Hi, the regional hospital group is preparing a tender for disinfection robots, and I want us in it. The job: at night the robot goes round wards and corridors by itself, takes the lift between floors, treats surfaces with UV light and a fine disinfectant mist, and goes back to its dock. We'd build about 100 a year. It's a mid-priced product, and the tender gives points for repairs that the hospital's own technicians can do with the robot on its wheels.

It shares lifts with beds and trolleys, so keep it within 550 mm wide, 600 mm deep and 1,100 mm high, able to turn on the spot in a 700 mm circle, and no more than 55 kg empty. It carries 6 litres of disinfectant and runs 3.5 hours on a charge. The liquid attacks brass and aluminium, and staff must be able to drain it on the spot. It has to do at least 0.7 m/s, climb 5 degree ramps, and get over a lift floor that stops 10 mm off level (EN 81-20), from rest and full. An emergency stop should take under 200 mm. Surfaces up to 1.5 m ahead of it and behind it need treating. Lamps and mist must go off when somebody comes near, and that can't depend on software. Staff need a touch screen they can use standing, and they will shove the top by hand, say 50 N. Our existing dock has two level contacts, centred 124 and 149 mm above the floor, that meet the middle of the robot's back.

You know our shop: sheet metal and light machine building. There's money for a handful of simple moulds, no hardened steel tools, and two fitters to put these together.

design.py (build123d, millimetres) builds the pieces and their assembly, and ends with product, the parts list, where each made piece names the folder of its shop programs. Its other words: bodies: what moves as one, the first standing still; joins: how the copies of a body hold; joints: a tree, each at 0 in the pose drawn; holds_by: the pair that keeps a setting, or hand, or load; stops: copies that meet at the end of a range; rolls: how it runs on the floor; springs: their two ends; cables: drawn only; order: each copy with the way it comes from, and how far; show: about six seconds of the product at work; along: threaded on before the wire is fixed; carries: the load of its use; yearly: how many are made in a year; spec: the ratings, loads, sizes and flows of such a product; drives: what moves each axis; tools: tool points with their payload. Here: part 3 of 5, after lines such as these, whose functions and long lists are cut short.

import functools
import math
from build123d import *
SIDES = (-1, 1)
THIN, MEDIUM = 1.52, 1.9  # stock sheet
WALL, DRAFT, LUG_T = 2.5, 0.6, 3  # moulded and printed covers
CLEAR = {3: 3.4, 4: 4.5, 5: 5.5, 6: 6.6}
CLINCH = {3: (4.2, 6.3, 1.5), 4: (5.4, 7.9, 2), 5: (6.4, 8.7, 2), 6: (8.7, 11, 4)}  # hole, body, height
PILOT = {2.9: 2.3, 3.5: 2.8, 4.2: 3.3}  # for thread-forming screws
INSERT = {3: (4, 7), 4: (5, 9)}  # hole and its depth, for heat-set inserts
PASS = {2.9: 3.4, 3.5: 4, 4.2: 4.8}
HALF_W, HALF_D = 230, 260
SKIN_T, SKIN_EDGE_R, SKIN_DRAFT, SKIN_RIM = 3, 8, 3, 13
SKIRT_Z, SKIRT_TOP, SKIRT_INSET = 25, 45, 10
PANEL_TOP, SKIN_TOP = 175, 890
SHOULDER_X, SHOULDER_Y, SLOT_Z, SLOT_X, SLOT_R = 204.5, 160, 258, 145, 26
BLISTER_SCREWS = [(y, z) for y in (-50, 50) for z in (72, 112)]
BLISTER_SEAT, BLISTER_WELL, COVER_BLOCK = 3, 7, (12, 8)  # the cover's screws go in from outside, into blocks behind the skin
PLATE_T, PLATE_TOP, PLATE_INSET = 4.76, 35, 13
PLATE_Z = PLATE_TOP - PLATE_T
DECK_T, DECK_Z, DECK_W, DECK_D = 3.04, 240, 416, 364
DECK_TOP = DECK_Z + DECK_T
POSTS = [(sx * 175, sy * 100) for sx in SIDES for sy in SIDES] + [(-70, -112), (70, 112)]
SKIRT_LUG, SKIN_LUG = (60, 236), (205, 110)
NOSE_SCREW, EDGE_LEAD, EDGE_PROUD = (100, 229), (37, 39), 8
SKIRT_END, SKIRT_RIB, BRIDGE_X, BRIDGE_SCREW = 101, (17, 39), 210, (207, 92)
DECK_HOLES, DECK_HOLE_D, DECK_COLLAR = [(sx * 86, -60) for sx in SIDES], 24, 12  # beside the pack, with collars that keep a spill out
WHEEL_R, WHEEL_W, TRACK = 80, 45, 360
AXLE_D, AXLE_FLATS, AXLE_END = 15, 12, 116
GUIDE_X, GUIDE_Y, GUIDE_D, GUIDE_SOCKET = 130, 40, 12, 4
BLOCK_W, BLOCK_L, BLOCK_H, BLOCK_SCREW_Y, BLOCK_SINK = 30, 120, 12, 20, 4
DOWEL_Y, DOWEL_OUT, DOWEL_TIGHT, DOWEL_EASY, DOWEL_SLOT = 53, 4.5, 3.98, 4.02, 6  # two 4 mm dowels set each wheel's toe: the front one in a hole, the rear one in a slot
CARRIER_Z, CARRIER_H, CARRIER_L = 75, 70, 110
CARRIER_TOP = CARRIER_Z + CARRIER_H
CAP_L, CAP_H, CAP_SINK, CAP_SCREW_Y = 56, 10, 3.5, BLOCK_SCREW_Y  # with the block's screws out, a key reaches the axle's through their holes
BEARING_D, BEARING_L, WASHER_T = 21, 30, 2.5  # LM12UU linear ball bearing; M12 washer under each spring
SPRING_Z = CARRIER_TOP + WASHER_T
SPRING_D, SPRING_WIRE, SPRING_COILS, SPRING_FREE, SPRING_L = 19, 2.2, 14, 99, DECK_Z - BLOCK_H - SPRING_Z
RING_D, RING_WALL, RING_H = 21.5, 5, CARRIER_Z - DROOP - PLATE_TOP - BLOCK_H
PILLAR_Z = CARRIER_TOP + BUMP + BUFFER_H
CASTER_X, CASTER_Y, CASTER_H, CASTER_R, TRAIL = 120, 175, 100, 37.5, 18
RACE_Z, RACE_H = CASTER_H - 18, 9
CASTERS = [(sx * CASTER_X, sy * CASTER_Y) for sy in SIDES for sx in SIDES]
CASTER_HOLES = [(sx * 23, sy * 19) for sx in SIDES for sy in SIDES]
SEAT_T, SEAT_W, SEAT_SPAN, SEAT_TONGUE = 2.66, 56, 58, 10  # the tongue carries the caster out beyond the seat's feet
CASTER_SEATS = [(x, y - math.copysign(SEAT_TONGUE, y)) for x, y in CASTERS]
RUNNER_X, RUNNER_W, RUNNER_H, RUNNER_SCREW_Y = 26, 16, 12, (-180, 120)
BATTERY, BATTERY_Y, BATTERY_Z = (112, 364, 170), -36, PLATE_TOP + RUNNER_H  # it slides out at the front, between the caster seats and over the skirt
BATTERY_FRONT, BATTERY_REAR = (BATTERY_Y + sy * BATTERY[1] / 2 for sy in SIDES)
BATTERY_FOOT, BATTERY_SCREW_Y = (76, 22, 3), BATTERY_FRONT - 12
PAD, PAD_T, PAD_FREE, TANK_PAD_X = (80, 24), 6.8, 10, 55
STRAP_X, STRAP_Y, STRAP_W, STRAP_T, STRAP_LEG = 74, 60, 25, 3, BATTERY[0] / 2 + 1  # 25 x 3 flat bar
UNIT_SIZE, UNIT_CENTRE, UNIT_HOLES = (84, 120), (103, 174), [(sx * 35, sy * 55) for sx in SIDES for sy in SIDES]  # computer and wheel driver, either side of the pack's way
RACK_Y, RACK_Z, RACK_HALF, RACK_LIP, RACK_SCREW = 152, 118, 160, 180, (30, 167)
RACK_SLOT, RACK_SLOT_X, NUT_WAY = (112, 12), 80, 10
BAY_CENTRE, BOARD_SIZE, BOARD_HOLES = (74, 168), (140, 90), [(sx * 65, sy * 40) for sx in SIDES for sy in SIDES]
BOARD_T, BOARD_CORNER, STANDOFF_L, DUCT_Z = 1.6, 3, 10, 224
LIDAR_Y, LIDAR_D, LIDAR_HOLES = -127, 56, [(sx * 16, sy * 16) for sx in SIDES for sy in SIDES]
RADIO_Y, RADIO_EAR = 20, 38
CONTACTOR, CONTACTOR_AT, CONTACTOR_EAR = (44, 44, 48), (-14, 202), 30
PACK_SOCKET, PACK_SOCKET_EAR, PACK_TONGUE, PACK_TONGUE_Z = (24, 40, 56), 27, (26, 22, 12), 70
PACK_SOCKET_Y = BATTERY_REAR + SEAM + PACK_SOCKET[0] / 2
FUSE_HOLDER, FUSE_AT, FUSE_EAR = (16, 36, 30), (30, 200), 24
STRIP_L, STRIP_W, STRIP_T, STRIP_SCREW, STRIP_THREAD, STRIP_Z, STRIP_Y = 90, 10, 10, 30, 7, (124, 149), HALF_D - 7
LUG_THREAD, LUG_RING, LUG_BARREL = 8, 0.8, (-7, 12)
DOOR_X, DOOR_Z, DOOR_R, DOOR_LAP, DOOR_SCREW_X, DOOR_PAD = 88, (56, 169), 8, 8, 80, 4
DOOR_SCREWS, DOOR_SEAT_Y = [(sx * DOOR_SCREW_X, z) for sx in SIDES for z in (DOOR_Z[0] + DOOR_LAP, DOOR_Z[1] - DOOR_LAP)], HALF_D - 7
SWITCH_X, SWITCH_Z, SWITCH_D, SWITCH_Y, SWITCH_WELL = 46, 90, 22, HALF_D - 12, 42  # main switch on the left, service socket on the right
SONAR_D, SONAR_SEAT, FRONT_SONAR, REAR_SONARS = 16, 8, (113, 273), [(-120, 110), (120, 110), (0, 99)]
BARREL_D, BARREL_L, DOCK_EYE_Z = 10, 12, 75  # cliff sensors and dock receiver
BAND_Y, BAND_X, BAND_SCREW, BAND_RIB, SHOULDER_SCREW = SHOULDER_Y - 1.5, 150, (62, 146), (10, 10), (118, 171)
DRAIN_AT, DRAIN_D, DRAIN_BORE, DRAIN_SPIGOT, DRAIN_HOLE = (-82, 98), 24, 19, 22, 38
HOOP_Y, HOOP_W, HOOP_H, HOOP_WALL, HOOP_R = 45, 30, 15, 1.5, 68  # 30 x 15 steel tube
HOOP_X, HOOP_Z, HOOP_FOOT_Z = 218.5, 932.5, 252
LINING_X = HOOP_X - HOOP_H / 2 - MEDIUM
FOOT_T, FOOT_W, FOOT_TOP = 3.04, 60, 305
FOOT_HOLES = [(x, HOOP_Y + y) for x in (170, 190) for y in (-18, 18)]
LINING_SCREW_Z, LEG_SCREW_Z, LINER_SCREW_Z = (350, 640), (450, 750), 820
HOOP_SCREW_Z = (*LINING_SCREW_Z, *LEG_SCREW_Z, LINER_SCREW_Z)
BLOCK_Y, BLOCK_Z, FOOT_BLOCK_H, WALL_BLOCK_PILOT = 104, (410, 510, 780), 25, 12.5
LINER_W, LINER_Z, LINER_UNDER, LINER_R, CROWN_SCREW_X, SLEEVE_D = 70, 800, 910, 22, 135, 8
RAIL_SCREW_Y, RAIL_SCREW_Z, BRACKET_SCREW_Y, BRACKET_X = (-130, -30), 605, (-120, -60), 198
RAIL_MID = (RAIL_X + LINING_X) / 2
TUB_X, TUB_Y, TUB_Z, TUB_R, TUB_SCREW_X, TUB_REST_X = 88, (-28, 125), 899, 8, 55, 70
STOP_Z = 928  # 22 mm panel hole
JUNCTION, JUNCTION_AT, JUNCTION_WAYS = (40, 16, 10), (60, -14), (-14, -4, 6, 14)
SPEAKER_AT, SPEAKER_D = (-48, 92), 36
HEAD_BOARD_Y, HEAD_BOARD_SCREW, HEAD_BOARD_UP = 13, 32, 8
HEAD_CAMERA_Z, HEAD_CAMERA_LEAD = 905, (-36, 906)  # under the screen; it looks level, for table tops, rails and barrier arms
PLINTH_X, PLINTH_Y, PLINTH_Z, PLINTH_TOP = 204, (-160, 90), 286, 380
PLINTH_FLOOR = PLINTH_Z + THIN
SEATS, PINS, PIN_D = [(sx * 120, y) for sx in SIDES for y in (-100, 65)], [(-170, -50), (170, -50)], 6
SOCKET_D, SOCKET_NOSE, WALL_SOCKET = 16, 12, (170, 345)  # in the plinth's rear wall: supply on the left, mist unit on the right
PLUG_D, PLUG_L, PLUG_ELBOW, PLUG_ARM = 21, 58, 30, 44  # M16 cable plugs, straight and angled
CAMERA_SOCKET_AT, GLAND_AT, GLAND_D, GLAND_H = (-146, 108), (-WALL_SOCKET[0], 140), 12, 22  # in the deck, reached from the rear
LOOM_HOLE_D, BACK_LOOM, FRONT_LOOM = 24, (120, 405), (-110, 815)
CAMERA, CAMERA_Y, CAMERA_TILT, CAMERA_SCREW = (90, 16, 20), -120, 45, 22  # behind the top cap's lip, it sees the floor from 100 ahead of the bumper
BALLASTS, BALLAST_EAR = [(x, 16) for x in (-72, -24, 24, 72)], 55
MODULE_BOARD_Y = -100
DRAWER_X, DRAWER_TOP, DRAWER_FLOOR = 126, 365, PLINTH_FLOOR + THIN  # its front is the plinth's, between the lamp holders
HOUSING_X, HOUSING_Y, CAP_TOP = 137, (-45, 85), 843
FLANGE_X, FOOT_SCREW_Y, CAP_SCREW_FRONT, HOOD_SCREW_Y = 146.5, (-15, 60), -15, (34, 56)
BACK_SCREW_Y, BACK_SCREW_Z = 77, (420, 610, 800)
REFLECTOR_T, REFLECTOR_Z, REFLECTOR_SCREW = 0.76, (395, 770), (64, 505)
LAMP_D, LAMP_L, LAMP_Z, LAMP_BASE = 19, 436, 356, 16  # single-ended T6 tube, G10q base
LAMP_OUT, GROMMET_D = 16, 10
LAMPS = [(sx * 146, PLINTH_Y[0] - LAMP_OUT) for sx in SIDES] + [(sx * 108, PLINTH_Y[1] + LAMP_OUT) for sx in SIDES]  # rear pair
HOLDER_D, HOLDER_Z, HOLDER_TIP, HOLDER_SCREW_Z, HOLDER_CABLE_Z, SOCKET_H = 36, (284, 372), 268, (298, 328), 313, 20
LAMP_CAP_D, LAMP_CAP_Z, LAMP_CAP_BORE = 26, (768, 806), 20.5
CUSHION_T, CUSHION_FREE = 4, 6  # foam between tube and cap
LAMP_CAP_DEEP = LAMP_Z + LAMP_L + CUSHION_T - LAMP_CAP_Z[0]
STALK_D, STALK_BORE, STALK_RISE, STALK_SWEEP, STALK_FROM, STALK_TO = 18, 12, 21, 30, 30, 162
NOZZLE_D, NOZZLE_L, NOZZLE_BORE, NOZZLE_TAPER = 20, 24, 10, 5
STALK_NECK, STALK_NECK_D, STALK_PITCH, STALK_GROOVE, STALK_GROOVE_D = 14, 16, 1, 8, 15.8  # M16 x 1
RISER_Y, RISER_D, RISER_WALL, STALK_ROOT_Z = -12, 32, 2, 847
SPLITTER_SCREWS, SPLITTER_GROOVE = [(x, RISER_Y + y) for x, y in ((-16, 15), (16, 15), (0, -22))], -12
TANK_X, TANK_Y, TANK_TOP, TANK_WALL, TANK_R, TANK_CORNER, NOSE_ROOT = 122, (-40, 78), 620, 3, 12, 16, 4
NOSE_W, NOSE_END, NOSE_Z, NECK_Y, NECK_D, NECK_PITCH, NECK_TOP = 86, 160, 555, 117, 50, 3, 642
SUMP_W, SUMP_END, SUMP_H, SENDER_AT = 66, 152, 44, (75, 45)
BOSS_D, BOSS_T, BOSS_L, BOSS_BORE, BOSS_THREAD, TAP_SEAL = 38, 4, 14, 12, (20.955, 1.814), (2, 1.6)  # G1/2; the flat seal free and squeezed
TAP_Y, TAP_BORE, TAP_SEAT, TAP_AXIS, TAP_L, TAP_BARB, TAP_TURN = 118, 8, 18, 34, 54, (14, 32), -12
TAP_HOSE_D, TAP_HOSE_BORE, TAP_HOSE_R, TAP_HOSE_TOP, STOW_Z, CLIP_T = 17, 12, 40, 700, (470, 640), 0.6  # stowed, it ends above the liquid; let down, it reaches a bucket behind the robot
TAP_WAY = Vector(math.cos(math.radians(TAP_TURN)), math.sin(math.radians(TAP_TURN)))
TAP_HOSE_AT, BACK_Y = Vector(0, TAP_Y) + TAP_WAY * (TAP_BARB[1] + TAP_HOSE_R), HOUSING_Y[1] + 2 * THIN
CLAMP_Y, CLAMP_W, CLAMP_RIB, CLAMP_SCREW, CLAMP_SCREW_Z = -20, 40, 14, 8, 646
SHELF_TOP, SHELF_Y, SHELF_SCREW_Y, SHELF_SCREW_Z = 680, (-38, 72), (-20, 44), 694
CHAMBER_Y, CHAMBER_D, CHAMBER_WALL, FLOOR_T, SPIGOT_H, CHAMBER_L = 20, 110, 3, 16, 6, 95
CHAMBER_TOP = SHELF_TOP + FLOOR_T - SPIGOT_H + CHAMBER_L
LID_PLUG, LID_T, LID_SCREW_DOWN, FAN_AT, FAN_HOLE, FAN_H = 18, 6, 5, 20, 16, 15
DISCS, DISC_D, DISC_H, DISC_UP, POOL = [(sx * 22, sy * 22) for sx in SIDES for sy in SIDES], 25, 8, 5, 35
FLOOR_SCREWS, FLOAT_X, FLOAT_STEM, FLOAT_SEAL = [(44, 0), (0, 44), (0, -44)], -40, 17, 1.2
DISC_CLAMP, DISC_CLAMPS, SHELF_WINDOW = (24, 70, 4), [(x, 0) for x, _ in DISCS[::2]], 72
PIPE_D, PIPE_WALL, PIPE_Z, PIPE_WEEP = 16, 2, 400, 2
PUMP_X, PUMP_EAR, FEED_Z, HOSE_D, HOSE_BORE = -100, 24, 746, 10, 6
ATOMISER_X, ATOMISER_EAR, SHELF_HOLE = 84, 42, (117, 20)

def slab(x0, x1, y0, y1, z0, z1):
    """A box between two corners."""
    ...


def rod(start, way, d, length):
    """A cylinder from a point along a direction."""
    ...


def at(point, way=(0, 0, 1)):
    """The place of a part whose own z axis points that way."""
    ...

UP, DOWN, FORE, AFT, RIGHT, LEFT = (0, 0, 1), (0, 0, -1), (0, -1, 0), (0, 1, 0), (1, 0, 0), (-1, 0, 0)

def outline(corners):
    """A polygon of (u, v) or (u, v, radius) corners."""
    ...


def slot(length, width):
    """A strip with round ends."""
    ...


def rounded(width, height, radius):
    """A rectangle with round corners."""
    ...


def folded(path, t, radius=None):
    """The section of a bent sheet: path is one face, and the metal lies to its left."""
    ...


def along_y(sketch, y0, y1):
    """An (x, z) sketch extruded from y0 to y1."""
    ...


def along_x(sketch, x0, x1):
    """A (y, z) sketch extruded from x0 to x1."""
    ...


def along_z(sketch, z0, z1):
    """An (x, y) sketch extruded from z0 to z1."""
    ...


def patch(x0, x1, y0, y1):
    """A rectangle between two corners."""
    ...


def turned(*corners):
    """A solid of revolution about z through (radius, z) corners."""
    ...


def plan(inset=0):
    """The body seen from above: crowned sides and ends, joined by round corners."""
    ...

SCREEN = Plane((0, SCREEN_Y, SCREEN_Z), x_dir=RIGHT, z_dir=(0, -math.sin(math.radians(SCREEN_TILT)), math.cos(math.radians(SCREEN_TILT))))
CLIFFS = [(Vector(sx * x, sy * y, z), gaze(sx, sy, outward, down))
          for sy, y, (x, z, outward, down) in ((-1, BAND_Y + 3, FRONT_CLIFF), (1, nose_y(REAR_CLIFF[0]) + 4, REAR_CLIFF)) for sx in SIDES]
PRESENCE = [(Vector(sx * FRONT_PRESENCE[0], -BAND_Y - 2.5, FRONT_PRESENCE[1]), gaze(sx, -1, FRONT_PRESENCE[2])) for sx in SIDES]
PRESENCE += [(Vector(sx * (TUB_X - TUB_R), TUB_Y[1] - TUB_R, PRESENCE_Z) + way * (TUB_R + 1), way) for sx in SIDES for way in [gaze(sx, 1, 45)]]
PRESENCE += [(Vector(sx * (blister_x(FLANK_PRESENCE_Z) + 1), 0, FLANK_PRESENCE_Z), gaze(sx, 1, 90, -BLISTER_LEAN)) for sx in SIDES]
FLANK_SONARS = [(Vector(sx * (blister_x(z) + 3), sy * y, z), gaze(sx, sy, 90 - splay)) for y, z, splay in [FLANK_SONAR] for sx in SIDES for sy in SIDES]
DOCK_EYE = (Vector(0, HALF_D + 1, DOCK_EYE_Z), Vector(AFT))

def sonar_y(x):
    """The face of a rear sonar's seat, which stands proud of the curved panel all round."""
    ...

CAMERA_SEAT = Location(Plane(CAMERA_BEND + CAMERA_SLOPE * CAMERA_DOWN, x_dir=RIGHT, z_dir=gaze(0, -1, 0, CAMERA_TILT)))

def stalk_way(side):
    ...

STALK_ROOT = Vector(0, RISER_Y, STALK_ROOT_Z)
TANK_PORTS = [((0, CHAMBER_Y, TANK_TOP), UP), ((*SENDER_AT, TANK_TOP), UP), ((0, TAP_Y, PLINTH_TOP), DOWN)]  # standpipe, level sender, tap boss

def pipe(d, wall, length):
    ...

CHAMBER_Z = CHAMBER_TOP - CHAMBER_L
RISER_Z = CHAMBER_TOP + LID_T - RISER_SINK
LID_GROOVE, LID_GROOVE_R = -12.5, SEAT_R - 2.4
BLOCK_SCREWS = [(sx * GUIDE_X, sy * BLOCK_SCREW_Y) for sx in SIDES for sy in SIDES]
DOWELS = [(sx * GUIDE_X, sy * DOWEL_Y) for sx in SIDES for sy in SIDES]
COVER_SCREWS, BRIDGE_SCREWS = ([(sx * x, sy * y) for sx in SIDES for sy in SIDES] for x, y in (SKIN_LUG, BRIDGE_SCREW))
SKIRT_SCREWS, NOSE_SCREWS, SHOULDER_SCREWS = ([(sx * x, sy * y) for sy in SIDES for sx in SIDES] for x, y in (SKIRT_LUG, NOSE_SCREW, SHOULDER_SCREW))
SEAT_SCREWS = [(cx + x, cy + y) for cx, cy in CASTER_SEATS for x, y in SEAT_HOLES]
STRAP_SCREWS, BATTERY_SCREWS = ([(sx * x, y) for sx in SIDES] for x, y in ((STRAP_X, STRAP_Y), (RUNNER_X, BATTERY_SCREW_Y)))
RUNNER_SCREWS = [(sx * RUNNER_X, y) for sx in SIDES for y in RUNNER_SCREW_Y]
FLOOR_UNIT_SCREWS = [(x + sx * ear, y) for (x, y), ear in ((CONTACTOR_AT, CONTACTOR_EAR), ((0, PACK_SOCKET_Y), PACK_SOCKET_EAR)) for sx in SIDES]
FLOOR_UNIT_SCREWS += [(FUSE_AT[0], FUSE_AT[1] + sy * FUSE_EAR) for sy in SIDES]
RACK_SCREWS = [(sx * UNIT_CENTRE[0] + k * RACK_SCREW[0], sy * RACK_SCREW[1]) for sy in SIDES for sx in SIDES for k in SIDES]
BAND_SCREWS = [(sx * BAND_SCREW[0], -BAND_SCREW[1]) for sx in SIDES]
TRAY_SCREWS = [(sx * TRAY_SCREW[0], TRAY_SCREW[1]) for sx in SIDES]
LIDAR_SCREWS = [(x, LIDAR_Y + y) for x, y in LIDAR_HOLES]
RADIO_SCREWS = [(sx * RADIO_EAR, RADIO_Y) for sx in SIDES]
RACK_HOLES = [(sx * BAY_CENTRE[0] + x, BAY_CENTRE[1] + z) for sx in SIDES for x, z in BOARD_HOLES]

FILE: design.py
def make_spring():
    return pipe(SPRING_D, SPRING_WIRE, SPRING_L)


def make_stop_ring():
    return pipe(RING_D, RING_WALL, RING_H)


def make_hoop():
    with BuildPart() as hoop:
        with BuildLine(Plane.XZ) as path:
            FilletPolyline((HOOP_X, HOOP_FOOT_Z), (HOOP_X, HOOP_Z), (-HOOP_X, HOOP_Z), (-HOOP_X, HOOP_FOOT_Z), radius=HOOP_R)
        with BuildSketch(Plane.XY.offset(HOOP_FOOT_Z)):
            with Locations((HOOP_X, 0)):
                RectangleRounded(HOOP_H, HOOP_W, 2)
                RectangleRounded(HOOP_H - 2 * HOOP_WALL, HOOP_W - 2 * HOOP_WALL, 0.5, mode=Mode.SUBTRACT)
        sweep(path=path.line)
        add([rod(point, way, d, deep) for point, way, d, deep in HOOP_HOLES], mode=Mode.SUBTRACT)
    return hoop.part


HOOP_INNER, HOOP_UNDER = HOOP_X - HOOP_H / 2, HOOP_Z - HOOP_H / 2
HOOP_HOLES = [((sx * HOOP_INNER, 0, z), (sx, 0, 0), PILOT[4.2], 4) for sx in SIDES for z in HOOP_SCREW_Z]

HOOP_HOLES += [((sx * TUB_SCREW_X, HOOP_W / 2, HOOP_Z), FORE, PILOT[4.2], 4) for sx in SIDES]
HOOP_HOLES += [((sx * CROWN_SCREW_X, 0, HOOP_UNDER), UP, d, deep) for sx in SIDES for d, deep in ((PASS[4.2], HOOP_H + 1), (SLEEVE_D + 0.2, 5))]  # a sleeve takes the screw's pull


def make_hoop_foot():
    with BuildPart() as foot:
        add(along_y(folded([(FOOT_HOLES[0][0] - 10, 0), (HOOP_INNER, 0), (HOOP_INNER, FOOT_TOP - DECK_TOP)], FOOT_T), -FOOT_W / 2, FOOT_W / 2))
        add([rod((x, y - HOOP_Y, 0), UP, CLEAR[6], FOOT_T) for x, y in FOOT_HOLES], mode=Mode.SUBTRACT)
    return foot.part


def make_wall_block():
    """Screwed to the lining first; the skin is then bonded to it in place, so the holes always meet."""
    with BuildPart() as block:
        add(slab(HOOP_INNER, HALF_W, BLOCK_Y - 7.5, BLOCK_Y + 7.5, -20, 20) & along_z(plan(SKIN_T), -30, 30))
        add(rod((HOOP_INNER, BLOCK_Y, 0), RIGHT, PILOT[3.5], WALL_BLOCK_PILOT), mode=Mode.SUBTRACT)
    return block.part


def make_foot_block():
    """Screwed down through skirt and base plate first; the skin's lower edge is then bonded to it."""
    x, y = SKIN_LUG
    with BuildPart() as block:
        add(slab(x - 7, HALF_W, y - 10, y + 10, -FOOT_BLOCK_H / 2, FOOT_BLOCK_H / 2) & along_z(plan(SKIN_T), -30, 30))
        add(rod((x, y, -30), UP, PILOT[4.2], 60), mode=Mode.SUBTRACT)
    return block.part


def make_cover_block():
    """Bonded inside the skin; it takes a wheel cover's screw from outside."""
    d, length = COVER_BLOCK
    return pipe(d, (d - PILOT[2.9]) / 2, length)


def make_charging_strip():
    with BuildPart() as strip:
        with BuildSketch():
            SlotOverall(STRIP_L, STRIP_W)
        extrude(amount=STRIP_T)
        add([rod((sx * STRIP_SCREW, 0, 0), UP, 3, STRIP_THREAD) for sx in SIDES], mode=Mode.SUBTRACT)  # M3
        add(rod((0, 0, 0), UP, 4, LUG_THREAD), mode=Mode.SUBTRACT)  # M4 for the cable's lug
    return strip.part


def make_board():
    """The bare board: power, controller and module board share outline and holes."""
    with BuildPart() as board:
        with BuildSketch():
            RectangleRounded(*BOARD_SIZE, BOARD_CORNER)
            with Locations(BOARD_HOLES):
                Circle(1.6, mode=Mode.SUBTRACT)
        extrude(amount=BOARD_T)
    return board.part


# Bought hub motor, 160 x 45; z is its axle and points outward
def ring(inner, outer, z0, z1):
    return turned((inner, z0), (outer, z0), (outer, z1), (inner, z1))


AXLE_TIP = AXLE_END - TRACK / 2


def hub_axle():
    r = AXLE_D / 2
    with BuildPart() as axle:
        add(turned((0, AXLE_TIP), (r - 0.5, AXLE_TIP), (r, AXLE_TIP + 0.5), (r, -16), (10, -16), (10, 11), (r, 11), (r, 22), (0, 22)))
        add([slab(-10, 10, sy * AXLE_FLATS / 2, sy * 10, AXLE_TIP, GUIDE_X + BLOCK_W / 2 - TRACK / 2) for sy in SIDES], mode=Mode.SUBTRACT)
        add([rod((0, 0, AXLE_TIP), UP, 8, -AXLE_TIP - 9), rod((0, 0, -13), RIGHT, 5, 10)], mode=Mode.SUBTRACT)  # way for the lead
    return axle.part


def hub_stator():
    with BuildPart() as stator:
        with BuildSketch(Plane.XY.offset(-10)):
            Circle(54)
            Circle(10, mode=Mode.SUBTRACT)
            with PolarLocations(46, 27):
                Rectangle(18, 3, mode=Mode.SUBTRACT)
            with PolarLocations(23, 5):
                Circle(8, mode=Mode.SUBTRACT)
        extrude(amount=18)
    return stator.part


def hub_shell():
    return turned((58, -19), (64, -19), (64, 21), (56, 24), (22, 27), (0, 27), (0, 23), (15, 23), (15, 22), (17.5, 22), (17.5, 11), (22, 11), (22, 20), (58, 18))


def hub_cover():
    return turned((17.5, -16), (22, -16), (22, -19), (64, -19), (64, -21), (56, -24), (22, -25), (21, -33), (13, -33), (13, -27.5), (15, -27.5), (15, -27), (17.5, -27))


def hub_tyre():
    half = WHEEL_W / 2
    with BuildPart() as tyre:
        add(turned((64, -half), (WHEEL_R, -half, 9), (WHEEL_R, half, 9), (64, half)))
        add([ring(WHEEL_R - 2, WHEEL_R + 1, z - 1, z + 1) for z in (-7, 7)], mode=Mode.SUBTRACT)
    return tyre.part


# Bought caster; z = 0 is the floor
def caster_plate():
    with BuildPart() as plate:
        with BuildSketch(Plane.XY.offset(CASTER_H - 3)):
            RectangleRounded(62, 54, 6)
            with Locations(CASTER_HOLES):
                Circle(CLEAR[6] / 2, mode=Mode.SUBTRACT)
        extrude(amount=3)
        add(Pos(0, 0, RACE_Z) * turned((0, -3), (9, -3), (9, -0.05), (5, -0.05), (5, RACE_H), (21, RACE_H), (21, CASTER_H - 3 - RACE_Z), (0, CASTER_H - 3 - RACE_Z)))
    return plate.part


def caster_fork():
    with BuildPart() as fork:
        add(ring(5.05, 22, RACE_Z, RACE_Z + RACE_H))
        for sx in SIDES:
            add(along_x(outline([(-14, RACE_Z + 1), (15, RACE_Z + 1), (TRAIL + 10, CASTER_R - 8, 6), (TRAIL - 8, CASTER_R - 8, 6)]), sx * 14.25 - 1.25, sx * 14.25 + 1.25))
        add(rod((-17, TRAIL, CASTER_R), RIGHT, 8, 34))
    return fork.part


def caster_wheel():
    return turned((4.05, -12.9), (9, -12.9), (10, -9), (27, -9), (29, -12), (CASTER_R, -12, 6), (CASTER_R, 12, 6), (29, 12), (27, 9), (10, 9), (9, 12.9), (4.05, 12.9))


# Other bought units
def eared(size, ear, hole, ear_t=2.5):
    """A cased unit on z = 0 with a screw ear at each end of y."""
    with BuildPart() as unit:
        with BuildSketch():
            RectangleRounded(size[0], size[1], 3)
        extrude(amount=size[2])
        with BuildSketch():
            RectangleRounded(min(size[0], 14), 2 * ear + 10, 3)
            with GridLocations(0, 2 * ear, 1, 2):
                Circle(hole / 2, mode=Mode.SUBTRACT)
        extrude(amount=ear_t)
    return unit.part


def rack_unit(height, sockets):
    """A finned case on a flange; sockets are (x, y, width, depth) on its face."""
    with BuildPart() as unit:
        with BuildSketch():
            RectangleRounded(*UNIT_SIZE, 3)
            with Locations(UNIT_HOLES):
                Circle(CLEAR[3] / 2, mode=Mode.SUBTRACT)
        extrude(amount=2)
        Box(UNIT_SIZE[0], UNIT_SIZE[1] - 20, height, align=(Align.CENTER, Align.CENTER, Align.MIN))
        with Locations((0, 36, height)):
            with GridLocations(10, 0, 8, 1):
                Box(5, 28, 12, mode=Mode.SUBTRACT)
        add([slab(x - w / 2, x + w / 2, y - d / 2, y + d / 2, height - 6, height) for x, y, w, d in sockets], mode=Mode.SUBTRACT)
    return unit.part


def battery():
    """A slide-in pack: handle and foot at the front, plug at the rear."""
    (width, reach, thick), top = BATTERY_FOOT, BATTERY_Z + BATTERY[2]
    with BuildPart() as pack:
        add(along_z(Pos(0, BATTERY_Y) * rounded(*BATTERY[:2], 6), BATTERY_Z, top))
        chamfer(pack.faces().sort_by(Axis.Z)[-1].edges(), 4)  # leads it under the strap's pad
        add(slab(-width / 2, width / 2, BATTERY_FRONT - reach, BATTERY_FRONT, BATTERY_Z, BATTERY_Z + thick))
        add([rod((x, y, BATTERY_Z), UP, CLEAR[5], thick) for x, y in BATTERY_SCREWS], mode=Mode.SUBTRACT)
        add(along_x(folded([(BATTERY_FRONT, top - 25), (BATTERY_FRONT - 36, top - 25), (BATTERY_FRONT - 36, top - 135), (BATTERY_FRONT, top - 135)], 8), -6, 6))
        add(pack_key(0, BATTERY_REAR, BATTERY_REAR + PACK_TONGUE[2]))
    return pack.part


def pack_key(play, y0, y1):
    """The tongue of the pack's plug; one corner is cut off as a key."""
    x, z = (size / 2 + play for size in PACK_TONGUE[:2])
    return along_y(Pos(0, PACK_TONGUE_Z) * outline([(-x, -z), (x, -z), (x, z - 6), (x - 6, z), (-x, z)]), y0, y1)


def pack_socket():
    """Its contacts float 2 each way behind the funnel; they are left out"""
    with BuildPart() as socket:
        add(Pos(0, PACK_SOCKET_Y, PLATE_TOP) * Rot(0, 0, 90) * eared(PACK_SOCKET, PACK_SOCKET_EAR, CLEAR[4]))
        add(pack_key(0.3, BATTERY_REAR, BATTERY_REAR + PACK_TONGUE[2] + 1), mode=Mode.SUBTRACT)
        chamfer(socket.faces().sort_by(Axis.Y)[0].inner_wires()[0].edges(), 2)
    return socket.part


def junction_block():
    """Four keyed sockets face the rear: stop loom, stop button and two presence sensors."""
    with BuildPart() as block:
        add(along_z(rounded(*JUNCTION[:2], 1), 0, JUNCTION[2]))
        add([slab(x - 3, x + 3, JUNCTION[1] / 2 - 5, JUNCTION[1] / 2, 2, JUNCTION[2] - 2) for x in JUNCTION_WAYS], mode=Mode.SUBTRACT)
    return block.part


def lidar():
    with BuildPart() as scanner:
        add(turned((0, 0), (LIDAR_D / 2, 0), (LIDAR_D / 2, 20), (26, 22), (25, 41, 3), (0, 41)))
        add([rod((x, y, 0), UP, 3, 7) for x, y in LIDAR_HOLES], mode=Mode.SUBTRACT)
    return scanner.part


def camera():
    """It looks along z, and is screwed on by its back."""
    with BuildPart() as unit:
        Box(*CAMERA, align=(Align.CENTER, Align.CENTER, Align.MIN))
        add([rod((x, 0, CAMERA[2]), DOWN, 8, 1) for x in (-28, 0, 28)], mode=Mode.SUBTRACT)
        add([rod((sx * CAMERA_SCREW, 0, 0), UP, 3, 7) for sx in SIDES], mode=Mode.SUBTRACT)
    return unit.part


def barrel():
    """A sensor in a plain barrel, its window at z = 0."""
    return turned((0, -BARREL_L), (BARREL_D / 2, -BARREL_L), (BARREL_D / 2, 0), (BARREL_D / 2 + 1, 0), (BARREL_D / 2 + 1, 1), (3.5, 1), (3.5, 0.5), (0, 0.5))


def screen_board():
    with BuildPart() as board:
        with BuildSketch():
            RectangleRounded(76, 26, 2)
            with GridLocations(2 * HEAD_BOARD_SCREW, 0, 2, 1):
                Circle(1.6, mode=Mode.SUBTRACT)
        extrude(amount=BOARD_T)
        Box(50, 18, 7, align=(Align.CENTER, Align.CENTER, Align.MIN))
    return board.part


def panel_unit(d, head, height, deep):
    """A button, switch or socket for a round panel hole: head above z = 0, threaded barrel below."""
    return turned((0, -deep), (d / 2 - 1.5, -deep), (d / 2 - 1.5, -12), (d / 2, -12), (d / 2, 0), (head / 2, 0), (head / 2, 3), (d / 2 - 2, 3), (d / 2 - 2, height - 8), (head / 2 - 1, height - 8), (head / 2 - 1, height, 4), (0, height))


def round_socket():
    """An M16 panel socket: its nose, above z = 0, takes the plug's ring."""
    r = SOCKET_D / 2
    return turned((0, -16), (r - 1.5, -16), (r - 1.5, -12), (r, -12), (r, 0), (PLUG_D / 2, 0), (PLUG_D / 2, 3), (r, 3), (r, SOCKET_NOSE), (6, SOCKET_NOSE), (6, 4), (0, 4))


def round_plug(angled=False):
    """Its plug, as mated; an angled one leads toward +x."""
    r, body = PLUG_D / 2, PLUG_D / 2 - 1.5
    with BuildPart() as plug:
        add(turned((0, 5), (5.9, 5), (5.9, SOCKET_NOSE), (SOCKET_D / 2, SOCKET_NOSE), (SOCKET_D / 2, 4), (r, 4), (r, 18), (body, 18), (body, PLUG_ELBOW + 10, 3), (0, PLUG_ELBOW + 10)))
        way, length = (RIGHT, PLUG_ARM) if angled else (UP, PLUG_L - PLUG_ELBOW)
        add(at((0, 0, PLUG_ELBOW), way) * turned((0, 0), (8, 0), (8, length - 10), (5, length), (0, length)))
    return plug.part


def panel_nut(d):
    with BuildPart() as nut:
        with BuildSketch():
            RegularPolygon(d / 2 + 2.5, 6, major_radius=False)
            Circle(d / 2, mode=Mode.SUBTRACT)
        extrude(amount=4)
    return nut.part


def contact_edge():
    with BuildPart() as edge:
        add(along_z(plan(-EDGE_PROUD), SKIRT_Z + 1, SKIRT_TOP - 3))
        add(along_z(plan(SKIRT_INSET), 0, 100), mode=Mode.SUBTRACT)
        add(slab(-300, 300, -300, -SKIRT_END, 0, 100), mode=Mode.INTERSECT)  # round both corners, to the wheels
    return edge.part


def pump():
    """Diaphragm pump; it sucks from below and delivers toward +x."""
    with BuildPart() as unit:
        add(eared((32, 32, FEED_Z - SHELF_TOP + 10), PUMP_EAR, CLEAR[3]))
        top = (0, 0, FEED_Z - SHELF_TOP)
        for start, way, length in (((0, 0, 0), DOWN, 16), (top, RIGHT, 28)):
            r = HOSE_BORE / 2
            add(at(start, way) * turned((0, 0), (r, 0), (r, length - 4), (r + 0.5, length - 4), (r - 0.3, length), (0, length)))  # barbed spigots
        add([rod((0, 0, -16), UP, 4, top[2] + 18), rod(top, RIGHT, 4, 28)], mode=Mode.SUBTRACT)
    return unit.part


def tap_boss():
    """Spin-welded into the sump, flush inside; z = 0 is the tank's underside."""
    r, bore, spigot = BOSS_THREAD[0] / 2, BOSS_BORE / 2, PIPE_D / 2 + 3
    return turned((bore, -BOSS_L), (r - 1, -BOSS_L), (r, 1 - BOSS_L), (r, -BOSS_T), (BOSS_D / 2, -BOSS_T), (BOSS_D / 2, 0), (spigot, 0), (spigot, TANK_WALL), (bore, TANK_WALL))


TAP_FACE, TAP_OUTLET = -BOSS_L - TAP_SEAL[1], Vector(0, 0, -TAP_L)


def tap_body():
    """z = 0 is the tank's underside. Its union nut, drawn as one with it, pulls it against the flat seal with the barbed outlet turned to the side"""
    r, tip = TAP_HOSE_BORE / 2, TAP_BARB[1]
    with BuildPart() as body:
        with BuildSketch(Plane.XY.offset(TAP_FACE - 3)):
            RegularPolygon(13.5, 6, major_radius=False)
        extrude(amount=13)
        add(turned((0, -TAP_L - 9), (12, -TAP_L - 9, 3), (12, TAP_FACE - 3), (0, TAP_FACE - 3)))
        add([rod((0, -13, -TAP_AXIS), AFT, TAP_SEAT + 8, 26), at(TAP_OUTLET, TAP_WAY) * turned((0, 0), (r, 0), (r, tip - 4), (r + 0.5, tip - 4), (r - 0.3, tip), (0, tip))])
        add([rod((0, 0, TAP_FACE), UP, BOSS_THREAD[0], 12), rod((0, 0, TAP_FACE), DOWN, TAP_BORE, TAP_L + TAP_FACE + 5), rod(TAP_OUTLET, TAP_WAY, TAP_BORE, tip)], mode=Mode.SUBTRACT)
        add(rod((0, -13, -TAP_AXIS), AFT, TAP_SEAT, 26), mode=Mode.SUBTRACT)
    return body.part


def tap_hose():
    """From the tap's outlet up the back panel, as stowed."""
    start, corner = (TAP_OUTLET + TAP_WAY * run for run in (TAP_BARB[0], TAP_BARB[1] + TAP_HOSE_R))
    with BuildPart() as hose:
        with BuildLine() as path:
            FilletPolyline(start, corner, (corner.X, corner.Y, TAP_HOSE_TOP - PLINTH_TOP), radius=TAP_HOSE_R)
        with BuildSketch(Plane(start, z_dir=TAP_WAY)):
            Circle(TAP_HOSE_D / 2)
            Circle(TAP_HOSE_BORE / 2, mode=Mode.SUBTRACT)
        sweep(path=path.line)
    return hose.part


def stowing_clip():
    """A spring clip round the z axis, open toward +y, with its foot on the back panel."""
    r, foot = TAP_HOSE_D / 2 - 0.2, BACK_Y - TAP_HOSE_AT.Y
    with BuildPart() as clip:
        with BuildSketch(Plane.XY.offset(-6)):
            for grow, mode in ((CLIP_T, Mode.ADD), (0, Mode.SUBTRACT)):
                Circle(r + grow, mode=mode)
                add(patch(-4 - grow, 4 + grow, foot + CLIP_T - grow, 0), mode=mode)
                add(outline([(sx * (x + grow), y) for sx in SIDES for x, y in [(r - 1, 0), (r - 1, 4), (r + 1, 9)][::sx]]), mode=mode)  # flared lips
        extrude(amount=12)
        add(rod((0, foot, 0), AFT, CLEAR[3], CLIP_T), mode=Mode.SUBTRACT)
    return clip.part


def tap_plug():
    """Drawn shut, with its bore and its lever across the tap."""
    with BuildPart() as plug:
        add([rod((0, y, -TAP_AXIS), AFT, d, length) for y, d, length in ((-15, TAP_SEAT + 3, 1.95), (-14, TAP_SEAT - 0.1, 28), (13.05, TAP_SEAT + 3, 4))])
        add(along_y(Pos(10, -TAP_AXIS) * slot(36, 8), 16, 24))
        add(rod((-10, 0, -TAP_AXIS), RIGHT, TAP_BORE, 20), mode=Mode.SUBTRACT)
    return plug.part


def level_sender():
    """A tube with a float and a reed chain inside; z = 0 is the tank's top."""
    r, deep = PIPE_D / 2, TANK_TOP - PLINTH_TOP - 8
    return turned((0, -deep), (r - 1, -deep), (r, 2 - deep), (r, 2), (13, 2), (13, 10, 2), (0, 10))


def thumb_screw():
    """DIN 464 M4 x 10; its knurl is left out"""
    return turned((0, -10), (1.5, -10), (2, -9.5), (2, 0), (4, 0), (4, 6), (8, 6), (8, 9.5), (0, 9.5))


def hose_clip(hose):
    """Spring band; it closes a little smaller than the hose."""
    r = hose / 2 - 0.25
    with BuildPart() as clip:
        add([ring(r, r + 0.7, 0, 6), *(slab(sx * 1.5, sx * 2.2, r - 0.1, r + 5, 1, 5) for sx in SIDES)])
    return clip.part


def ring_lug():
    """M4 ring with its barrel bent up."""
    x, length = LUG_BARREL
    with BuildPart() as lug:
        add([rod((0, 0, 0), UP, 8, LUG_RING), slab(x, 0, -2, 2, 0, LUG_RING), rod((x, 0, 0), UP, 5, length)])
        add(rod((0, 0, 0), UP, 4.3, LUG_RING), mode=Mode.SUBTRACT)
    return lug.part


def blower():
    with BuildPart() as fan:
        with BuildSketch():
            RectangleRounded(40, 40, 3)
            Circle(18, mode=Mode.SUBTRACT)
            Circle(9)
            with PolarLocations(13.5, 5):
                Rectangle(11, 1.5, rotation=25)
            with GridLocations(2 * FAN_HOLE, 2 * FAN_HOLE, 2, 2):
                Circle(1.7, mode=Mode.SUBTRACT)
        extrude(amount=FAN_H)
    return fan.part


def disc_seal():
    r = DISC_D / 2 + 0.6
    return turned((9, 0), (r, 0), (r, DISC_H), (9, DISC_H), (9, DISC_UP + 1.5), (10, DISC_UP + 1.5), (10, DISC_UP), (9, DISC_UP))


def lamp_socket():
    """G10q, four pins."""
    with BuildPart() as socket:
        Cylinder(12.05, SOCKET_H, align=(Align.CENTER, Align.CENTER, Align.MAX))
        with GridLocations(7.9, 6.35, 2, 2):
            Cylinder(1.18, 8, align=(Align.CENTER, Align.CENTER, Align.MAX), mode=Mode.SUBTRACT)
    return socket.part


def grommet(through, hole, wall, collar=2):
    """Flange on one side of the wall, lip on the other; between hole and what goes through, it is squeezed by a sixth."""
    tight = (hole - through) / 20
    bore, r = through / 2 - tight, hole / 2
    return turned((bore, -wall - 2), (r - tight, -wall - 2), (r + 0.9, -wall), (r + tight, -wall), (r + tight, 0), (r + 3, 0), (r + 3, 2), *([(r, 2), (r, collar)] if collar > 2 else []), (bore, collar))


def edge_trim(window):
    """Rubber channel round the edge of a slot in the rack."""
    with BuildPart() as trim:
        for grow, z0, z1, mode in ((2.5, 0, 1.2, Mode.ADD), (0.1, -MEDIUM, 0, Mode.ADD), (0.8, -MEDIUM - 1, -MEDIUM, Mode.ADD), (-1, -5, 5, Mode.SUBTRACT)):
            with BuildSketch(Plane.XY.offset(z0)):
                add(window)
                offset(amount=grow)
            extrude(amount=z1 - z0, mode=mode)
    return trim.part


# Standard parts
def screw(d, length, head, height, socket):
    with BuildPart() as part:
        add(turned((0, -length), (d / 2 - 0.5, -length), (d / 2, 0.5 - length), (d / 2, 0), (head / 2, 0), *height, (0, height[-1][1])))
        with BuildSketch(Plane.XY.offset(height[-1][1])):
            RegularPolygon(socket / 2, 6, major_radius=False)
        extrude(amount=-0.55 * height[-1][1], mode=Mode.SUBTRACT)
    return part.part


@functools.cache
def standard(name):
    """A standard part by its catalogue name."""
    kind, size = name.split()
    d, length = (float(v) for v in (size.lstrip("M") + "x0").split("x")[:2])
    if kind == "ISO7380":
        head, key = {3: (5.7, 2), 4: (7.6, 2.5), 5: (9.5, 3), 6: (10.5, 4)}[d]
        return screw(d, length, head, [(head / 2, 0.08 * d), (0.45 * head, 0.22 * d), (0.62 * key, 0.55 * d)], key)
    if kind == "ISO4762":
        head, key = {3: (5.5, 2.5), 4: (7, 3), 5: (8.5, 4), 6: (10, 5)}[d]
        return screw(d, length, head, [(head / 2, 0.9 * d), (0.45 * head, d)], key)
    if kind == "TAPPING":
        return turned((0, -length), (0.1 * d, -length), (d / 2, 0.8 * d - length), (d / 2, 0), (0.95 * d, 0), (0.95 * d, 0.48 * d), (0.62 * d, 0.83 * d), (0, 0.83 * d))
    if kind == "CLINCH":
        hole, body, height = CLINCH[d]
        return turned((d / 2, -0.9), (hole / 2, -0.9), (hole / 2, 0), (body / 2, 0), (body / 2, height), (d / 2, height))
    if kind == "STANDOFF":
        return ring(d / 2, CLINCH[d][0] / 2, 0, length)
    if kind == "INSERT":
        return ring(d / 2, INSERT[d][0] / 2, -length, 0)
    if kind == "STUD":
        return turned((0, 0), (d / 2, 0), (d / 2, length - 0.4), (d / 2 - 0.4, length), (0, length))
    if kind == "ISO2338":
        return turned((0, 0), (d / 2 - 0.4, 0), (d / 2, 0.4), (d / 2, length - 0.4), (d / 2 - 0.4, length), (0, length))
    if kind == "GLAND":
        with BuildPart() as gland:
            with BuildSketch():
                RegularPolygon(7.5, 6, major_radius=False)
            extrude(amount=3.5)
            add(turned((0, -8), (d / 2, -8), (d / 2, 5.5), (8.4, 5.5), (8.4, 16.5), (d / 2, GLAND_H), (0, GLAND_H)))
            add(rod((0, 0, -8), UP, 6, GLAND_H + 8), mode=Mode.SUBTRACT)
        return gland.part
    if kind == "ISO7089":
        return ring(d / 2 + 0.5, d, 0, WASHER_T)
    if kind == "ISO10511":
        with BuildPart() as nut:
            with BuildSketch():
                RegularPolygon(2.75, 6, major_radius=False)
            extrude(amount=2.4)
            add(turned((0, 2.4), (2.6, 2.4), (2.6, 3.6), (2.2, 4), (0, 4)))
            add(rod((0, 0, 0), UP, d, 4), mode=Mode.SUBTRACT)
        return nut.part
    return Solid.make_torus((d + length) / 2, length / 2)  # O-ring


# Where each copy stands
HERE, ROUND, FLIP = Location(), Rot(0, 0, 180), Rot(180, 0, 0)
HANDS = (ROUND, HERE)  # left, right
ENDS = (HERE, ROUND)  # front, rear


def on(points, z, way=UP):
    return [at((x, y, z), way) for x, y in points]


def bays(centre, y):
    """Two places on the outer face of the brackets or the rack, left first."""
    return [Location(Plane((sx * centre[0], y, centre[1]), x_dir=(-math.copysign(1, y), 0, 0), z_dir=(0, y, 0))) for sx in SIDES]


def on_stalks(run):
    return [at(STALK_ROOT + stalk_way(sx) * run, stalk_way(sx)) for sx in SIDES]


def in_chamber(points):
    return [(x, CHAMBER_Y + y) for x, y in points]


def across(x, points, outward=1):
    """Places on both sides of the robot, left first, facing outward or inward."""
    return [at((sx * x, y, z), (sx * outward, 0, 0)) for sx in SIDES for y, z in points]


GUIDES = [(sx * GUIDE_X, sy * GUIDE_Y) for sx in SIDES for sy in SIDES]
UNITS = [(sx * GUIDE_X, 0) for sx in SIDES]
HUBS = [Location(Plane((sx * TRACK / 2, 0, WHEEL_R), x_dir=(0, sx, 0), z_dir=(sx, 0, 0))) for sx in SIDES]
CASTER_SCREWS = [(cx + x, cy + y) for cx, cy in CASTERS for x, y in CASTER_HOLES]
RACK_FACE, BOARD_FACE = RACK_Y + MEDIUM, RACK_Y + STANDOFF_L
WALL_BLOCKS = [(sy * BLOCK_Y, z) for sy in SIDES for z in BLOCK_Z]
QUARTERS = [ROUND, ROUND * FLIP, FLIP, HERE]  # left front, left rear, right front, right rear
UNIT_SCREWS = [(sx * UNIT_CENTRE[0] + x, UNIT_CENTRE[1] + z) for sx in SIDES for x, z in UNIT_HOLES]
HOUSING_SCREWS = [(sx * FLANGE_X, y) for sx in SIDES for y in FOOT_SCREW_Y]
CAP_SCREWS = [(sx * FLANGE_X, CAP_SCREW_FRONT) for sx in SIDES]
BRACKET_SCREWS = [(sx * RAIL_MID, y) for sx in SIDES for y in BRACKET_SCREW_Y]
SHELF_UNIT_SCREWS = [(x, CHAMBER_Y + sy * ear) for x, ear in ((PUMP_X, PUMP_EAR), (ATOMISER_X, ATOMISER_EAR)) for sy in SIDES]
CLAMP_SCREWS = [(CLAMP_Y + sy * CLAMP_SCREW, CLAMP_SCREW_Z) for sy in SIDES]
SHELF_SCREWS, BACK_SCREWS = [(y, SHELF_SCREW_Z) for y in SHELF_SCREW_Y], [(BACK_SCREW_Y, z) for z in BACK_SCREW_Z]
LEG_SCREWS = [(HOOP_Y, z) for z in LEG_SCREW_Z]
RAIL_SCREWS = [(y, RAIL_SCREW_Z) for y in RAIL_SCREW_Y]
SONARS = [at((sx * FRONT_SONAR[0], -BAND_Y, FRONT_SONAR[1]), FORE) for sx in SIDES] + [at((x, sonar_y(x), z), AFT) for x, z in REAR_SONARS] + [at(*sonar) for sonar in FLANK_SONARS]
TUB_FLOOR, EAR_T = TUB_Z + WALL, 2.5
FLOAT_Z = SHELF_TOP + FLOOR_T + FLOAT_SEAL
FEED_X, SUCTION_TOP, DRAIN_TOP = PUMP_X + 17, SHELF_TOP - 3, DECK_Z - 2
WALL_SOCKETS = [Location(Plane((sx * WALL_SOCKET[0], PLINTH_Y[1], WALL_SOCKET[1]), x_dir=(0, 0, sx), z_dir=AFT)) for sx in SIDES]  # the left plug leads down, the right one up
HEAD_CAMERA_SEAT, TAP_AT = Location(Plane((0, TUB_Y[0], HEAD_CAMERA_Z), x_dir=RIGHT, z_dir=FORE)), Pos(0, TAP_Y, PLINTH_TOP)

PLACES = {
    "Base plate": [Pos(0, 0, PLATE_Z)], "Deck": [Pos(0, 0, DECK_Z)], "Post": on(POSTS, PLATE_TOP),
    "Caster seat": [Pos(x, y, PLATE_TOP) * ENDS[y > 0] for x, y in CASTER_SEATS], "Caster plate": [Pos(*p) for p in CASTERS], "Caster fork": [Pos(*p) for p in CASTERS],
    "Caster wheel": [at((x, y + TRAIL, CASTER_R), RIGHT) for x, y in CASTERS],
    "Guide block": [Pos(*p, PLATE_TOP) for p in UNITS] + [Pos(*p, DECK_Z) * FLIP for p in UNITS],
    "Guide": on(GUIDES, PLATE_TOP + BLOCK_H - GUIDE_SOCKET), "Stop ring": on(GUIDES, PLATE_TOP + BLOCK_H), "Spring": on(GUIDES, SPRING_Z),
    "Stop pillar": on(UNITS, PILLAR_Z), "Buffer": on(UNITS, PILLAR_Z, DOWN),
    "Wheel carrier": [Pos(*p, CARRIER_Z) for p in UNITS], "Axle cap": [Pos(*p, WHEEL_R - AXLE_FLATS / 2 - CAP_H) for p in UNITS],
    "Linear bearing": [at((*p, z), way) for p in GUIDES for z, way in ((CARRIER_Z + BEARING_L, DOWN), (CARRIER_TOP - BEARING_L, UP))],
    **{name: HUBS for name in ("Hub axle", "Hub stator", "Hub encoder", "Hub shell", "Hub cover", "Hub magnets", "Hub encoder ring", "Hub seal", "Tyre")},
    **{name: [hub * Pos(0, 0, z) for hub in HUBS for z in (-27, 11)] for name in ("Hub bearing inner", "Hub bearing outer")},
    "Runner": [Pos(sx * RUNNER_X, 0, PLATE_TOP) for sx in SIDES], "Battery": [HERE], "Battery strap": [Pos(0, STRAP_Y, PLATE_TOP)],
    "Pad": [Pos(0, STRAP_Y, BATTERY_Z + BATTERY[2] + PAD_T - PAD_FREE)] + [Pos(sx * TANK_PAD_X, CLAMP_Y, TANK_TOP + PAD_T - PAD_FREE) for sx in SIDES],
    "Unit bracket": [Pos(sx * UNIT_CENTRE[0], 0) for sx in SIDES], "Computer": bays(UNIT_CENTRE, -RACK_FACE)[:1], "Wheel driver": bays(UNIT_CENTRE, -RACK_FACE)[1:],
    "Rack": [ROUND], "Controller board": bays(BAY_CENTRE, BOARD_FACE)[:1], "Power board": bays(BAY_CENTRE, BOARD_FACE)[1:],
    "Slot trim": [ROUND * Plane.XZ.location * Pos(sx * RACK_SLOT_X, DUCT_Z, RACK_Y) * FLIP for sx in SIDES], "Deck grommet": on(DECK_HOLES, DECK_TOP), "Gland nut": on([GLAND_AT], DECK_Z, DOWN),
    "Contactor": [Pos(*CONTACTOR_AT, PLATE_TOP) * Rot(0, 0, 90)], "Fuse holder": [Pos(*FUSE_AT, PLATE_TOP)], "Pack socket": [HERE],

    "Cliff sensor": [at(point, way) for point, way in CLIFFS], "Dock receiver": [at(*DOCK_EYE)],
    "Drip tray": [HERE], "Drain hose": on([DRAIN_AT], DRAIN_TOP, DOWN), "Drain clip": on([DRAIN_AT], DRAIN_TOP - 4, DOWN),
    "Lidar": [Pos(0, LIDAR_Y, DECK_TOP)], "Lift radio": [Pos(0, RADIO_Y, DECK_TOP) * Rot(0, 0, 90)], "Sensor band": [HERE],
    "Sonar": SONARS, "Sonar nut": [sonar * Pos(0, 0, -SONAR_SEAT) * FLIP for sonar in SONARS],
    "Seat post": on(SEATS, DECK_TOP), "Locating pin": on(PINS, DECK_TOP),
    "Skirt": ENDS, "Skirt bridge": HANDS, "Contact edge": ENDS, "Shoulder": ENDS, "Front panel": [HERE], "Rear panel": [HERE], "Service door": [HERE],
    "Charging strip": [Location(Plane((0, STRIP_Y, z), x_dir=RIGHT, z_dir=AFT)) for z in STRIP_Z], "Ring lug": [Location(Plane((0, STRIP_Y, z), x_dir=RIGHT, z_dir=FORE)) for z in STRIP_Z],
    "Main switch": [at((-SWITCH_X, SWITCH_Y, SWITCH_Z), AFT)], "Service socket": [at((SWITCH_X, SWITCH_Y, SWITCH_Z), AFT)], "Stop button": [at((0, TUB_Y[1], STOP_Z), AFT)],
    "Switch nut": [*(at((sx * SWITCH_X, SWITCH_Y - 4, SWITCH_Z), FORE) for sx in SIDES), at((0, TUB_Y[1] - WALL, STOP_Z), FORE)],
    "Hoop": [Pos(0, HOOP_Y)], "Hoop sleeve": on([(sx * CROWN_SCREW_X, HOOP_Y) for sx in SIDES], HOOP_UNDER), "Hoop foot": [Pos(0, HOOP_Y, DECK_TOP) * hand for hand in HANDS],
    "Left lining": [HERE], "Right lining": [HERE], "Left skin": [HERE], "Right skin": [HERE], "Wheel cover": HANDS, "Cover block": across(HALF_W - SKIN_T, BLISTER_SCREWS, -1),
    "Wall block": [Pos(0, 0, z) * quarter for quarter in QUARTERS for z in BLOCK_Z], "Foot block": [Pos(0, 0, SKIRT_TOP + FOOT_BLOCK_H / 2) * quarter for quarter in QUARTERS],
    "Side rail": [Pos(sx * RAIL_MID, 0) for sx in SIDES], "Leg liner": [Pos(0, HOOP_Y) * hand for hand in HANDS], "Leg spacer": across(LINING_X, LEG_SCREWS, -1),
    "Left liner": [Pos(0, HOOP_Y)], "Right liner": [Pos(0, HOOP_Y)],
    "Crown": [HERE], "Head tub": [HERE], "Screen": [Location(SCREEN)], "Depth camera": [CAMERA_SEAT, HEAD_CAMERA_SEAT], "Camera bracket": [HERE],
    "Screen board": [Pos(0, HEAD_BOARD_Y, TUB_FLOOR + HEAD_BOARD_UP)], "Speaker": [Pos(*SPEAKER_AT, TUB_FLOOR)],
    "Presence sensor": [at(point, way) for point, way in PRESENCE], "Junction block": [Pos(*JUNCTION_AT, TUB_FLOOR)],
    "Plinth": [HERE], "Ledge": [HERE], "Housing": [HERE], "Back panel": [HERE], "Top cap": [HERE], "Hood": [HERE], "Left bracket": [HERE], "Right bracket": [HERE],
    "Reflector": [Pos(0, HOUSING_Y[0], sum(REFLECTOR_Z) / 2) * Rot(90, 0, 0)],
    "Drawer": [HERE], "Ballast": [Pos(*p, DRAWER_FLOOR) for p in BALLASTS], "Module board": [Pos(0, MODULE_BOARD_Y, PLINTH_FLOOR + STANDOFF_L)],
    **dict.fromkeys(("Module socket", "Module plug"), WALL_SOCKETS[:1]), **dict.fromkeys(("Mist socket", "Mist plug"), WALL_SOCKETS[1:]),
    **dict.fromkeys(("Camera socket", "Camera plug"), on([CAMERA_SOCKET_AT], DECK_TOP)),
    "Socket nut": [*(socket * Pos(0, 0, -THIN) * FLIP for socket in WALL_SOCKETS), *on([CAMERA_SOCKET_AT], DECK_Z, DOWN)],
    "Lamp holder": [Pos(x, y) * ENDS[y > 0] for x, y in LAMPS], "Lamp socket": [Pos(*p, LAMP_Z) for p in LAMPS], "Lamp": [Pos(*p, LAMP_Z) for p in LAMPS], "Lamp boot": on(LAMPS, HOLDER_Z[1]),
    "Cable grommet": [Pos(x, y) * ENDS[y > 0] * at((0, LAMP_OUT + THIN, HOLDER_CABLE_Z), AFT) for x, y in LAMPS],
    "Loom grommet": [*on(in_chamber([SHELF_HOLE]), SHELF_TOP), at((FRONT_LOOM[0], HOUSING_Y[0], FRONT_LOOM[1]), FORE), *(at((sx * BACK_LOOM[0], BACK_Y, BACK_LOOM[1]), AFT) for sx in SIDES)],
    "Lamp cap": on(LAMPS, LAMP_CAP_Z[0]), "Lamp cushion": on(LAMPS, LAMP_CAP_Z[0] + LAMP_CAP_DEEP - CUSHION_FREE), "Lamp spacer": on(LAMPS, LAMP_CAP_Z[1]),
    "Tank": [HERE], "Filler cap": [Pos(0, NECK_Y, NECK_TOP)], "Tank clamp": [HERE], "Shelf": [HERE],
    "Level sender": [Pos(*SENDER_AT, TANK_TOP)], **dict.fromkeys(("Tap boss", "Tap body", "Tap plug", "Tap hose"), [TAP_AT]), "Tap seal": [TAP_AT * Pos(0, 0, TAP_FACE)],
    "Tap clip": [TAP_AT * at(TAP_OUTLET + TAP_WAY * (TAP_BARB[0] + 4), TAP_WAY)], "Stowing clip": [Pos(TAP_HOSE_AT.X, TAP_HOSE_AT.Y, z) for z in STOW_Z],
    "Pipe grommet": [at(point, out) for point, out in TANK_PORTS[:2]], "Hose grommet": [Pos(PUMP_X, CHAMBER_Y, TANK_TOP)], "Feed grommet": [at((-CHAMBER_D / 2, CHAMBER_Y, FEED_Z), LEFT)],
    "Chamber floor": [Pos(0, CHAMBER_Y, SHELF_TOP)], "Chamber wall": [Pos(0, CHAMBER_Y, CHAMBER_Z)], "Chamber lid": [Pos(0, CHAMBER_Y, CHAMBER_TOP)],
    "Lid seal": [Pos(0, CHAMBER_Y, CHAMBER_TOP + LID_GROOVE)], "Standpipe": [Pos(0, CHAMBER_Y, PIPE_Z)], "Riser": [Pos(0, RISER_Y, RISER_Z)],
    "Disc seal": on(in_chamber(DISCS), SHELF_TOP), "Mist disc": on(in_chamber(DISCS), SHELF_TOP + DISC_UP),
    "Disc clamp": on(in_chamber(DISC_CLAMPS), SHELF_TOP - DISC_CLAMP[2]), "Disc screw": on(in_chamber(DISC_CLAMPS), SHELF_TOP - DISC_CLAMP[2], DOWN), "Float seal": [Pos(FLOAT_X, CHAMBER_Y, SHELF_TOP + FLOOR_T)],
    "Float switch": [Pos(FLOAT_X, CHAMBER_Y, FLOAT_Z)], "Blower": [Pos(0, CHAMBER_Y + FAN_AT, CHAMBER_TOP + LID_T)],
    "Pump": [Pos(PUMP_X, CHAMBER_Y, SHELF_TOP)], "Atomiser driver": [Pos(ATOMISER_X, CHAMBER_Y, SHELF_TOP)],
    "Suction hose": [at((PUMP_X, CHAMBER_Y, SUCTION_TOP), DOWN)], "Feed hose": [at((FEED_X, CHAMBER_Y, FEED_Z), RIGHT)],
    "Hose clip": [at((PUMP_X, CHAMBER_Y, SUCTION_TOP - 2), DOWN), at((FEED_X + 0.5, CHAMBER_Y, FEED_Z), RIGHT)],
    "Splitter": [HERE], "Riser seal": [Pos(0, RISER_Y, CAP_TOP + SPLITTER_GROOVE)], "Stalk": on_stalks(STALK_FROM), "Stalk seal": on_stalks(STALK_FROM + STALK_GROOVE), "Nozzle": on_stalks(STALK_TO - NOZZLE_L),
}

# Screws, nuts, inserts, washers and dowels: catalogue name and places; z points out of the screw's head.
# Every machine screw has a locking patch (DIN 267-28), which the catalogue names leave out
FASTENERS = {
    "Caster screw": ("ISO7380 M6x12", on(CASTER_SCREWS, CASTER_H - 3, DOWN)),
    "Caster nut": ("CLINCH M6", on(CASTER_SCREWS, CASTER_H + SEAT_T)),
    "Seat screw": ("ISO4762 M5x8", on(SEAT_SCREWS, PLATE_TOP + SEAT_T)),
    "Plate screw": ("ISO7380 M6x16", on(POSTS + BLOCK_SCREWS, PLATE_Z, DOWN)),
    "Deck screw": ("ISO7380 M6x16", on(POSTS + BLOCK_SCREWS, DECK_TOP)),
    "Block dowel": ("ISO2338 4x12", on(DOWELS, PLATE_TOP - DOWEL_OUT)),
    "Spring washer": ("ISO7089 M12", on(GUIDES, CARRIER_TOP)),
    "Guide screw": ("ISO7380 M6x16", on(GUIDES, PLATE_TOP + BLOCK_SINK, DOWN) + on(GUIDES, DECK_Z - BLOCK_SINK)),
    "Pillar screw": ("ISO7380 M6x20", on(UNITS, DECK_Z - BLOCK_SINK)),
    "Axle screw": ("ISO7380 M6x20", on([(x, sy * CAP_SCREW_Y) for x, _ in UNITS for sy in SIDES], WHEEL_R - AXLE_FLATS / 2 - CAP_H + CAP_SINK, DOWN)),
    "Strap screw": ("ISO4762 M5x8", on(STRAP_SCREWS, PLATE_TOP + STRAP_T)),
    "Runner screw": ("TAPPING 4.2x13", on(RUNNER_SCREWS, PLATE_Z, DOWN)),
    "Battery screw": ("ISO4762 M5x20", on(BATTERY_SCREWS, BATTERY_Z + BATTERY_FOOT[2])),
    "Floor unit screw": ("ISO4762 M4x8", on(FLOOR_UNIT_SCREWS, PLATE_TOP + EAR_T)),
    "Rack screw": ("ISO7380 M4x8", on(RACK_SCREWS, DECK_TOP)),
    "Rack nut": ("CLINCH M4", on(RACK_SCREWS, DECK_Z - MEDIUM, DOWN)),
    "Unit screw": ("ISO4762 M3x6", [at((x, -RACK_FACE - 2, z), FORE) for x, z in UNIT_SCREWS]),
    "Unit nut": ("CLINCH M3", [at((x, -RACK_Y, z), AFT) for x, z in UNIT_SCREWS]),
    "Rack standoff": ("STANDOFF M3x10", [at((x, RACK_Y, z), AFT) for x, z in RACK_HOLES]),
    "Board screw": ("ISO7380 M3x6", [at((x, BOARD_FACE + BOARD_T, z), AFT) for x, z in RACK_HOLES]),
    "Lidar screw": ("ISO7380 M3x8", on(LIDAR_SCREWS, DECK_Z, DOWN)),
    "Radio screw": ("ISO4762 M3x8", on(RADIO_SCREWS, DECK_TOP + EAR_T)),
    "Radio nut": ("CLINCH M3", on(RADIO_SCREWS, DECK_Z, DOWN)),
    "Band screw": ("TAPPING 3.5x13", on(BAND_SCREWS, DECK_Z, DOWN)),
    "Tray screw": ("ISO7380 M4x10", on(TRAY_SCREWS, DECK_TOP + LUG_T)),
    "Tray nut": ("CLINCH M4", on(TRAY_SCREWS, DECK_Z, DOWN)),
    "Seat post screw": ("ISO7380 M5x12", on(SEATS + PINS, DECK_Z, DOWN)),
    "Skirt screw": ("TAPPING 4.2x13", on(SKIRT_SCREWS + BRIDGE_SCREWS, PLATE_Z, DOWN)),
    "Cover screw": ("TAPPING 4.2x25", on(COVER_SCREWS, PLATE_Z, DOWN)),
    "Nose screw": ("TAPPING 4.2x19", on(NOSE_SCREWS, PANEL_TOP - 4, DOWN)),
    "Shoulder screw": ("ISO7380 M4x20", on(SHOULDER_SCREWS, SLOT_Z)),
    "Shoulder nut": ("CLINCH M4", on(SHOULDER_SCREWS, DECK_Z, DOWN)),
    "Deck gland": ("GLAND M12", on([GLAND_AT], DECK_TOP)),
    "Door insert": ("INSERT M3x6", [at((x, DOOR_SEAT_Y, z), AFT) for x, z in DOOR_SCREWS]),
    "Door screw": ("ISO7380 M3x10", [at((x, DOOR_SEAT_Y + DOOR_PAD, z), AFT) for x, z in DOOR_SCREWS]),
    "Strip screw": ("ISO4762 M3x8", [at((sx * STRIP_SCREW, STRIP_Y - 3, z), FORE) for z in STRIP_Z for sx in SIDES]),
    "Lug screw": ("ISO4762 M4x6", [at((0, STRIP_Y - LUG_RING, z), FORE) for z in STRIP_Z]),
